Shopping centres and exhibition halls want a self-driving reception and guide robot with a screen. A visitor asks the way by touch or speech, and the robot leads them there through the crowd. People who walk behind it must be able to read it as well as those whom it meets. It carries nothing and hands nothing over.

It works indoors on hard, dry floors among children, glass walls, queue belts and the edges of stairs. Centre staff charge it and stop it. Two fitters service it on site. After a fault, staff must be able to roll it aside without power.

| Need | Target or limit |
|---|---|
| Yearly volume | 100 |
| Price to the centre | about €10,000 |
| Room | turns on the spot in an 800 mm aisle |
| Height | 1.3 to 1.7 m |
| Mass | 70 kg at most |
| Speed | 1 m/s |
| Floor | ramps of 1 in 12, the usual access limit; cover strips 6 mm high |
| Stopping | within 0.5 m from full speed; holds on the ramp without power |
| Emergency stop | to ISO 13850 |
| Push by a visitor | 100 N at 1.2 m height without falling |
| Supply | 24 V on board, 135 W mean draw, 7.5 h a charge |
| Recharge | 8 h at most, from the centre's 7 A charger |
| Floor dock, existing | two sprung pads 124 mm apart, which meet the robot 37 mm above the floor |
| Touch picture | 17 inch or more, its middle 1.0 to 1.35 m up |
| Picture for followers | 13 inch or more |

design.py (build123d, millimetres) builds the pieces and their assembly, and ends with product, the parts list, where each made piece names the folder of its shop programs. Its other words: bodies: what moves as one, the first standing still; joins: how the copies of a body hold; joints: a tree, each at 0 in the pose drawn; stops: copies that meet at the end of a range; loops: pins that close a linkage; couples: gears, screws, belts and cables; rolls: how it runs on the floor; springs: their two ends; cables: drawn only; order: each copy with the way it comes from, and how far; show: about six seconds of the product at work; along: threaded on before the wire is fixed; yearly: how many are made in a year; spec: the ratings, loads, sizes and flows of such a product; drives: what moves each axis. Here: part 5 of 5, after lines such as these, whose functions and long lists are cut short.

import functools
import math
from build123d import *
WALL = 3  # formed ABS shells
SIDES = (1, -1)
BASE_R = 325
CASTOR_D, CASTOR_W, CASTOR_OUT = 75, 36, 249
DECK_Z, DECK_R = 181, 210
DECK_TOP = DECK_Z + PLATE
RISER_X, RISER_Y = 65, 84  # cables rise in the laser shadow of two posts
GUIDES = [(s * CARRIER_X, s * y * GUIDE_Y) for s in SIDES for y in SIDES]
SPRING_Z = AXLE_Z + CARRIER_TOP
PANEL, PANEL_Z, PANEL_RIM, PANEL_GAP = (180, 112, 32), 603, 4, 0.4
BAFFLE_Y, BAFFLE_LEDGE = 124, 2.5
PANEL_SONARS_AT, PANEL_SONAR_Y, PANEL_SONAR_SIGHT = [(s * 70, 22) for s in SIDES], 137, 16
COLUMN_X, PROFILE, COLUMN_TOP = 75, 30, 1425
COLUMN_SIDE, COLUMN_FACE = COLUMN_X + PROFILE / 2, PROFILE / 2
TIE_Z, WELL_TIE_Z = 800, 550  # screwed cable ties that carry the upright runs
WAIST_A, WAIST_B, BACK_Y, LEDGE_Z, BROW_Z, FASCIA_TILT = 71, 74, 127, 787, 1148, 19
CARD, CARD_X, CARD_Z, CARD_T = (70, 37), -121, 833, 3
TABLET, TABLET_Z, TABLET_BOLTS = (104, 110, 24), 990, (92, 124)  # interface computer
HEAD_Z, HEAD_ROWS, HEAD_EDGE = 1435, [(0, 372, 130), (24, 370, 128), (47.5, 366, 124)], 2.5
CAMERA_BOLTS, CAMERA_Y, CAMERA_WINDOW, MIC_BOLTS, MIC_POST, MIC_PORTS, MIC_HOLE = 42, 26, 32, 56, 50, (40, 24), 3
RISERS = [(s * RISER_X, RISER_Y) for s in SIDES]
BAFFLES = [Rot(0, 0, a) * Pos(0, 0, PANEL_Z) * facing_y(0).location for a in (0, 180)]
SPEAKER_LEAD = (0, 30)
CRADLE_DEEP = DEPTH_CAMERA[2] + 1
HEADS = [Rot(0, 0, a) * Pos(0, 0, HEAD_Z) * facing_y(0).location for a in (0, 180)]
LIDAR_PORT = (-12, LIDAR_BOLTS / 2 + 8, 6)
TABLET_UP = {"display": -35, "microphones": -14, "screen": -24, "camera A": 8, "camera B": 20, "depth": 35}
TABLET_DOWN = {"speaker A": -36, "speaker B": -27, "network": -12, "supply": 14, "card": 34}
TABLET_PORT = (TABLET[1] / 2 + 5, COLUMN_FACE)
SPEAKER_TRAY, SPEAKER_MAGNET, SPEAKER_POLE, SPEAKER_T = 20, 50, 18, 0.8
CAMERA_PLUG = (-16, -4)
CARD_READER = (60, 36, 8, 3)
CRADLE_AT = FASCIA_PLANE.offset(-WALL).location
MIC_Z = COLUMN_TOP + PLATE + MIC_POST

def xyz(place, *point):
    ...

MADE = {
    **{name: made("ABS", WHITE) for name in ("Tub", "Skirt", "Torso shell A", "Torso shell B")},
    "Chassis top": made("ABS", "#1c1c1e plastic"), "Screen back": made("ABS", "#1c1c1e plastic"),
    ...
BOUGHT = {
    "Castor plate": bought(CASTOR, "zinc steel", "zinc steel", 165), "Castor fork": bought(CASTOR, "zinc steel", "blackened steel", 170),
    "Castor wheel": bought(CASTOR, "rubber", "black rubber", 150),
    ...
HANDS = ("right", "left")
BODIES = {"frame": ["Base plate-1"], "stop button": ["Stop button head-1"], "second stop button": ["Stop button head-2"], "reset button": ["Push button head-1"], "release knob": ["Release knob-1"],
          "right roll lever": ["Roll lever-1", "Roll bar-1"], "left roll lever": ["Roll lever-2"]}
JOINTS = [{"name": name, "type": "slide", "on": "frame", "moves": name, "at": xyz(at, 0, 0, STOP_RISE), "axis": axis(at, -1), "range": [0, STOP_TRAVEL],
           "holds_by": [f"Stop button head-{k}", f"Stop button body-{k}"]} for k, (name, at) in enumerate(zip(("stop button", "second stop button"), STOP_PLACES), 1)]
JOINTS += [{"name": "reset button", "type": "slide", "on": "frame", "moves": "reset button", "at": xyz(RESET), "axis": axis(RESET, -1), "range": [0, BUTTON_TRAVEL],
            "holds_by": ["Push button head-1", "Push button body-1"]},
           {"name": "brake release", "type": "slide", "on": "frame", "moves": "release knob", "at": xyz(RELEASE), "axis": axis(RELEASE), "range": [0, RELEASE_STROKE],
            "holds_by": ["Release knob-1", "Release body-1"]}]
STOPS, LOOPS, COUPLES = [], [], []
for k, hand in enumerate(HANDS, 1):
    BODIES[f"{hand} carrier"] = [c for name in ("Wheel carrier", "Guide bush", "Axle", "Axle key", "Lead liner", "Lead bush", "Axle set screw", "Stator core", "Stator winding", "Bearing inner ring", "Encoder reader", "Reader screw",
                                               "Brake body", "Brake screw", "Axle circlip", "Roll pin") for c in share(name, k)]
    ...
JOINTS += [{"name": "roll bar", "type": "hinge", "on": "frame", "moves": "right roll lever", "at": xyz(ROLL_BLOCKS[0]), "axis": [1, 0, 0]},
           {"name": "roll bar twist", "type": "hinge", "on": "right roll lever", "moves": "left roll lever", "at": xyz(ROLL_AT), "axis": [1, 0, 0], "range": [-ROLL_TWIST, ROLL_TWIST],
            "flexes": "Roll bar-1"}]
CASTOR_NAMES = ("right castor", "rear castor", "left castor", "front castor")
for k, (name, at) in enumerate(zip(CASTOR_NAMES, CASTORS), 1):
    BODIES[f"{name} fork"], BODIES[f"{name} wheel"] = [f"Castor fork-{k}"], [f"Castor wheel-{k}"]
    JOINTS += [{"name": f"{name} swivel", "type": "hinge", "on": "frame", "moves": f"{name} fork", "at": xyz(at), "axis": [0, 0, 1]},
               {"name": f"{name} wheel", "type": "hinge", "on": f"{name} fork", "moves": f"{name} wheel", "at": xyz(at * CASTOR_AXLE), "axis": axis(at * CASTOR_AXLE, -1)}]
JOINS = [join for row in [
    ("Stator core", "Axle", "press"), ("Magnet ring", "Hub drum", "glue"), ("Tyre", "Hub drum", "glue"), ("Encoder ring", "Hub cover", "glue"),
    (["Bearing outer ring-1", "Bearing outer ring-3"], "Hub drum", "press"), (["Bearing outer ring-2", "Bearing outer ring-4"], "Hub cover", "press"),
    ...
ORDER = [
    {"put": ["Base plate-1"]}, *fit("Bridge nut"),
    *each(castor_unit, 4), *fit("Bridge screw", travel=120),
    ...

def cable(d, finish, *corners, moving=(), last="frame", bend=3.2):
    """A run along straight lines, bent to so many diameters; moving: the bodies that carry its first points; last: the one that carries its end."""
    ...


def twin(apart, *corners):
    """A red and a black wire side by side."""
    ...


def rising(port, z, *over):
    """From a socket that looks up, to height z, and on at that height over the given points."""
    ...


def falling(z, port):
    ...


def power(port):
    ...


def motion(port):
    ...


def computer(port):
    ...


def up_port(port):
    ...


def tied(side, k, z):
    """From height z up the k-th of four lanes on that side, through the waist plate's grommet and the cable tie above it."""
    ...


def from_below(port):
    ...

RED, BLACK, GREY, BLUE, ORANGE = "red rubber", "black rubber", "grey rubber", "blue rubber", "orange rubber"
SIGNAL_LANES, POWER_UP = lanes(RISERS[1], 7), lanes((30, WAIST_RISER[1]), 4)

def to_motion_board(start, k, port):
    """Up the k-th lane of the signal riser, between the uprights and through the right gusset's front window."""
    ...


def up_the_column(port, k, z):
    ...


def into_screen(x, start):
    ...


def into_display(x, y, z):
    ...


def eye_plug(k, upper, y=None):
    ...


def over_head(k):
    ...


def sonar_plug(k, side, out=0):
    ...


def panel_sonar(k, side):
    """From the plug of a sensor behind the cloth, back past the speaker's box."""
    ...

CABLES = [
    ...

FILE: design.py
    cable(2, GREY, *to_motion_board([sonar_plug(2, 1), sonar_plug(2, 1, 20)], 4, "sonar")),
    cable(2, GREY, *rising(motion("panel sonar"), 560), *panel_sonar(2, 1)[::-1]),
    cable(2, GREY, *panel_sonar(2, -1), *panel_sonar(3, 1)[::-1]), cable(2, GREY, *panel_sonar(0, -1), *panel_sonar(1, 1)[::-1]),
    cable(2, GREY, *panel_sonar(3, -1), *[(-COLUMN_SIDE - 15, s * PROFILE, PANEL_Z + PANEL_SONARS_AT[0][1]) for s in SIDES[::-1]], *panel_sonar(0, 1)[::-1]),
    cable(4, BLACK, xyz(Pos(0, 0, DECK_TOP), *LIDAR_PORT), (LIDAR_PORT[0], RISER_Y - 10, DECK_TOP + LIDAR_PORT[2]), (*RISERS[1], DECK_TOP + LIDAR_PORT[2]), (*RISERS[1], 340), *falling(340, computer("laser"))),
    cable(5, BLUE, *rising(computer("network"), 380), *tied(1, 0, 470), *from_below("network")),
    cable(4, RED, *up_the_column("interface", 2, 430), *from_below("supply")),
    cable(4, RED, *up_the_column("screen", 3, 442), (*POWER_UP[3], TIE_Z + 85), *into_screen(5, (*POWER_UP[3], 1080))),
    cable(4, RED, *up_the_column("display", 1, 454), (*POWER_UP[1], TIE_Z + 85), (*POWER_UP[1], 1115), *into_display(8, 75, 1115)),
    *twin((2, 2, 0), *rising(power("eyes"), 295, (135, -85)), (135, -85, 466), (COLUMN_SIDE, -85, 466), *tied(0, 0, 466),
          (*POWER_UP[0], TIE_Z + 85), (*POWER_UP[0], 1220), (42, -21, 1280), (42, -21, HEAD_Z + 26), *over_head(2)),
    *[wire for way in ((eye_plug(2, True), eye_plug(1, True)), over_head(1)[::-1] + over_head(0), (eye_plug(0, True), eye_plug(3, True))) for wire in twin((2, 0, 0), *way)],
    cable(5, BLACK, up_port("screen"), *into_screen(-5, (TABLET_UP["screen"], 0, 1085))),
    cable(5, BLACK, *rising(up_port("display"), 1095), *into_display(-8, 50, 1095)),
    cable(4, BLACK, *rising(up_port("depth"), 1140, xyz(CRADLE_AT, 0, 0, -55)[:2]), xyz(CRADLE_AT, 0, 0, -55), xyz(CRADLE_AT, 0, 0, -CRADLE_DEEP)),
    cable(3, BLACK, up_port("microphones"), (TABLET_UP["microphones"], 0, MIC_Z)),
    *[cable(3, BLACK, *rising(up_port(f"camera {side}"), 1250), *[xyz(at, x, y, CAMERA_Y + CAMERA_PLUG[1]) for x, y in ((out, -140), (out, -70), (0, -40), (0, CAMERA_PLUG[0]))])
      for side, at, out in zip("BA", HEADS, (-24, 24))],
    *[wire for k, (side, at) in enumerate(zip("BA", BAFFLES), 1)
      for wire in twin((3, 0, 0), xyz(at, *SPEAKER_LEAD, BAFFLE_Y - SPEAKER_TRAY - 1.5), xyz(at, *SPEAKER_LEAD, 45), xyz(at, 0, 75, 45), *tied(1, k, PANEL_Z + 75), *from_below(f"speaker {side}"))],
    cable(3, BLACK, (CARD_X, WAIST_B - WALL - CARD_READER[2], CARD_Z), (CARD_X, 40, CARD_Z), (TABLET_DOWN["card"], 40, CARD_Z),
          (TABLET_DOWN["card"], 0, CARD_Z), (TABLET_DOWN["card"], 0, TABLET_Z - TABLET_PORT[0])),
]


RUN = 800


def side_castors(path):
    return {f"{hand} castor wheel": -round(math.degrees(2 * path / CASTOR_D)) for hand in HANDS}


def swivels(*angles):
    return {f"{name} swivel": a for name, a in zip(CASTOR_NAMES, angles)}


product = {
    "name": "Two-faced guide robot",
    "yearly": 100,
    "pieces": {**{name: {"folder": name.lower().replace(" ", "_"), **entry} for name, entry in MADE.items()}, **BOUGHT},
    "bodies": BODIES, "joins": JOINS, "joints": JOINTS, "stops": STOPS, "loops": LOOPS, "couples": COUPLES,
    "springs": [{"copy": f"Wheel spring-{k + 1}", "from": ["frame", [x, y, DECK_Z]], "to": [f"{HANDS[k // 2]} carrier", [x, y, SPRING_Z]]} for k, (x, y) in enumerate(GUIDES)],
    # 112 rpm on the 170 tyre is 1 m/s
    "drives": [{"joint": f"{hand} wheel", "by": [f"Stator core-{k}", f"Magnet ring-{k}"], "rated": 5, "peak": 10, "speed": 675, "brake": True} for k, hand in enumerate(HANDS, 1)],
    "rolls": {"along": [0, -1, 0], "wheels": [["right wheel", "Tyre-1"], ["left wheel", "Tyre-2"], ["rear castor wheel", "Castor wheel-2"], ["front castor wheel", "Castor wheel-4"]]},
    "cables": CABLES,
    "order": ORDER,
    "show": [{"move": swivels(90, 0, -90, 180), "seconds": 1}, {"move": {"roll": RUN, **side_castors(RUN)}, "seconds": 2}, {"light": True, "seconds": 1},
             {"move": {"right suspension": 7, "left suspension": 7}, "seconds": 0.5}, {"move": {"right suspension": 0, "left suspension": 0}, "seconds": 0.5},
             {"move": swivels(-90, 180, 90, 0), "seconds": 1}, {"move": {"roll": 0, **side_castors(2 * RUN)}, "seconds": 2}],
    # At work it takes 110 W for the electronics, brakes and contactor and 25 W to drive: 7.5 h use 85 % of the pack's 1200 Wh.
    "spec": {"size": [2 * BASE_R, 2 * BASE_R, 1500], "grams": 55000, "volts": 24, "watts": 135, "run_hours": 7.5},
}
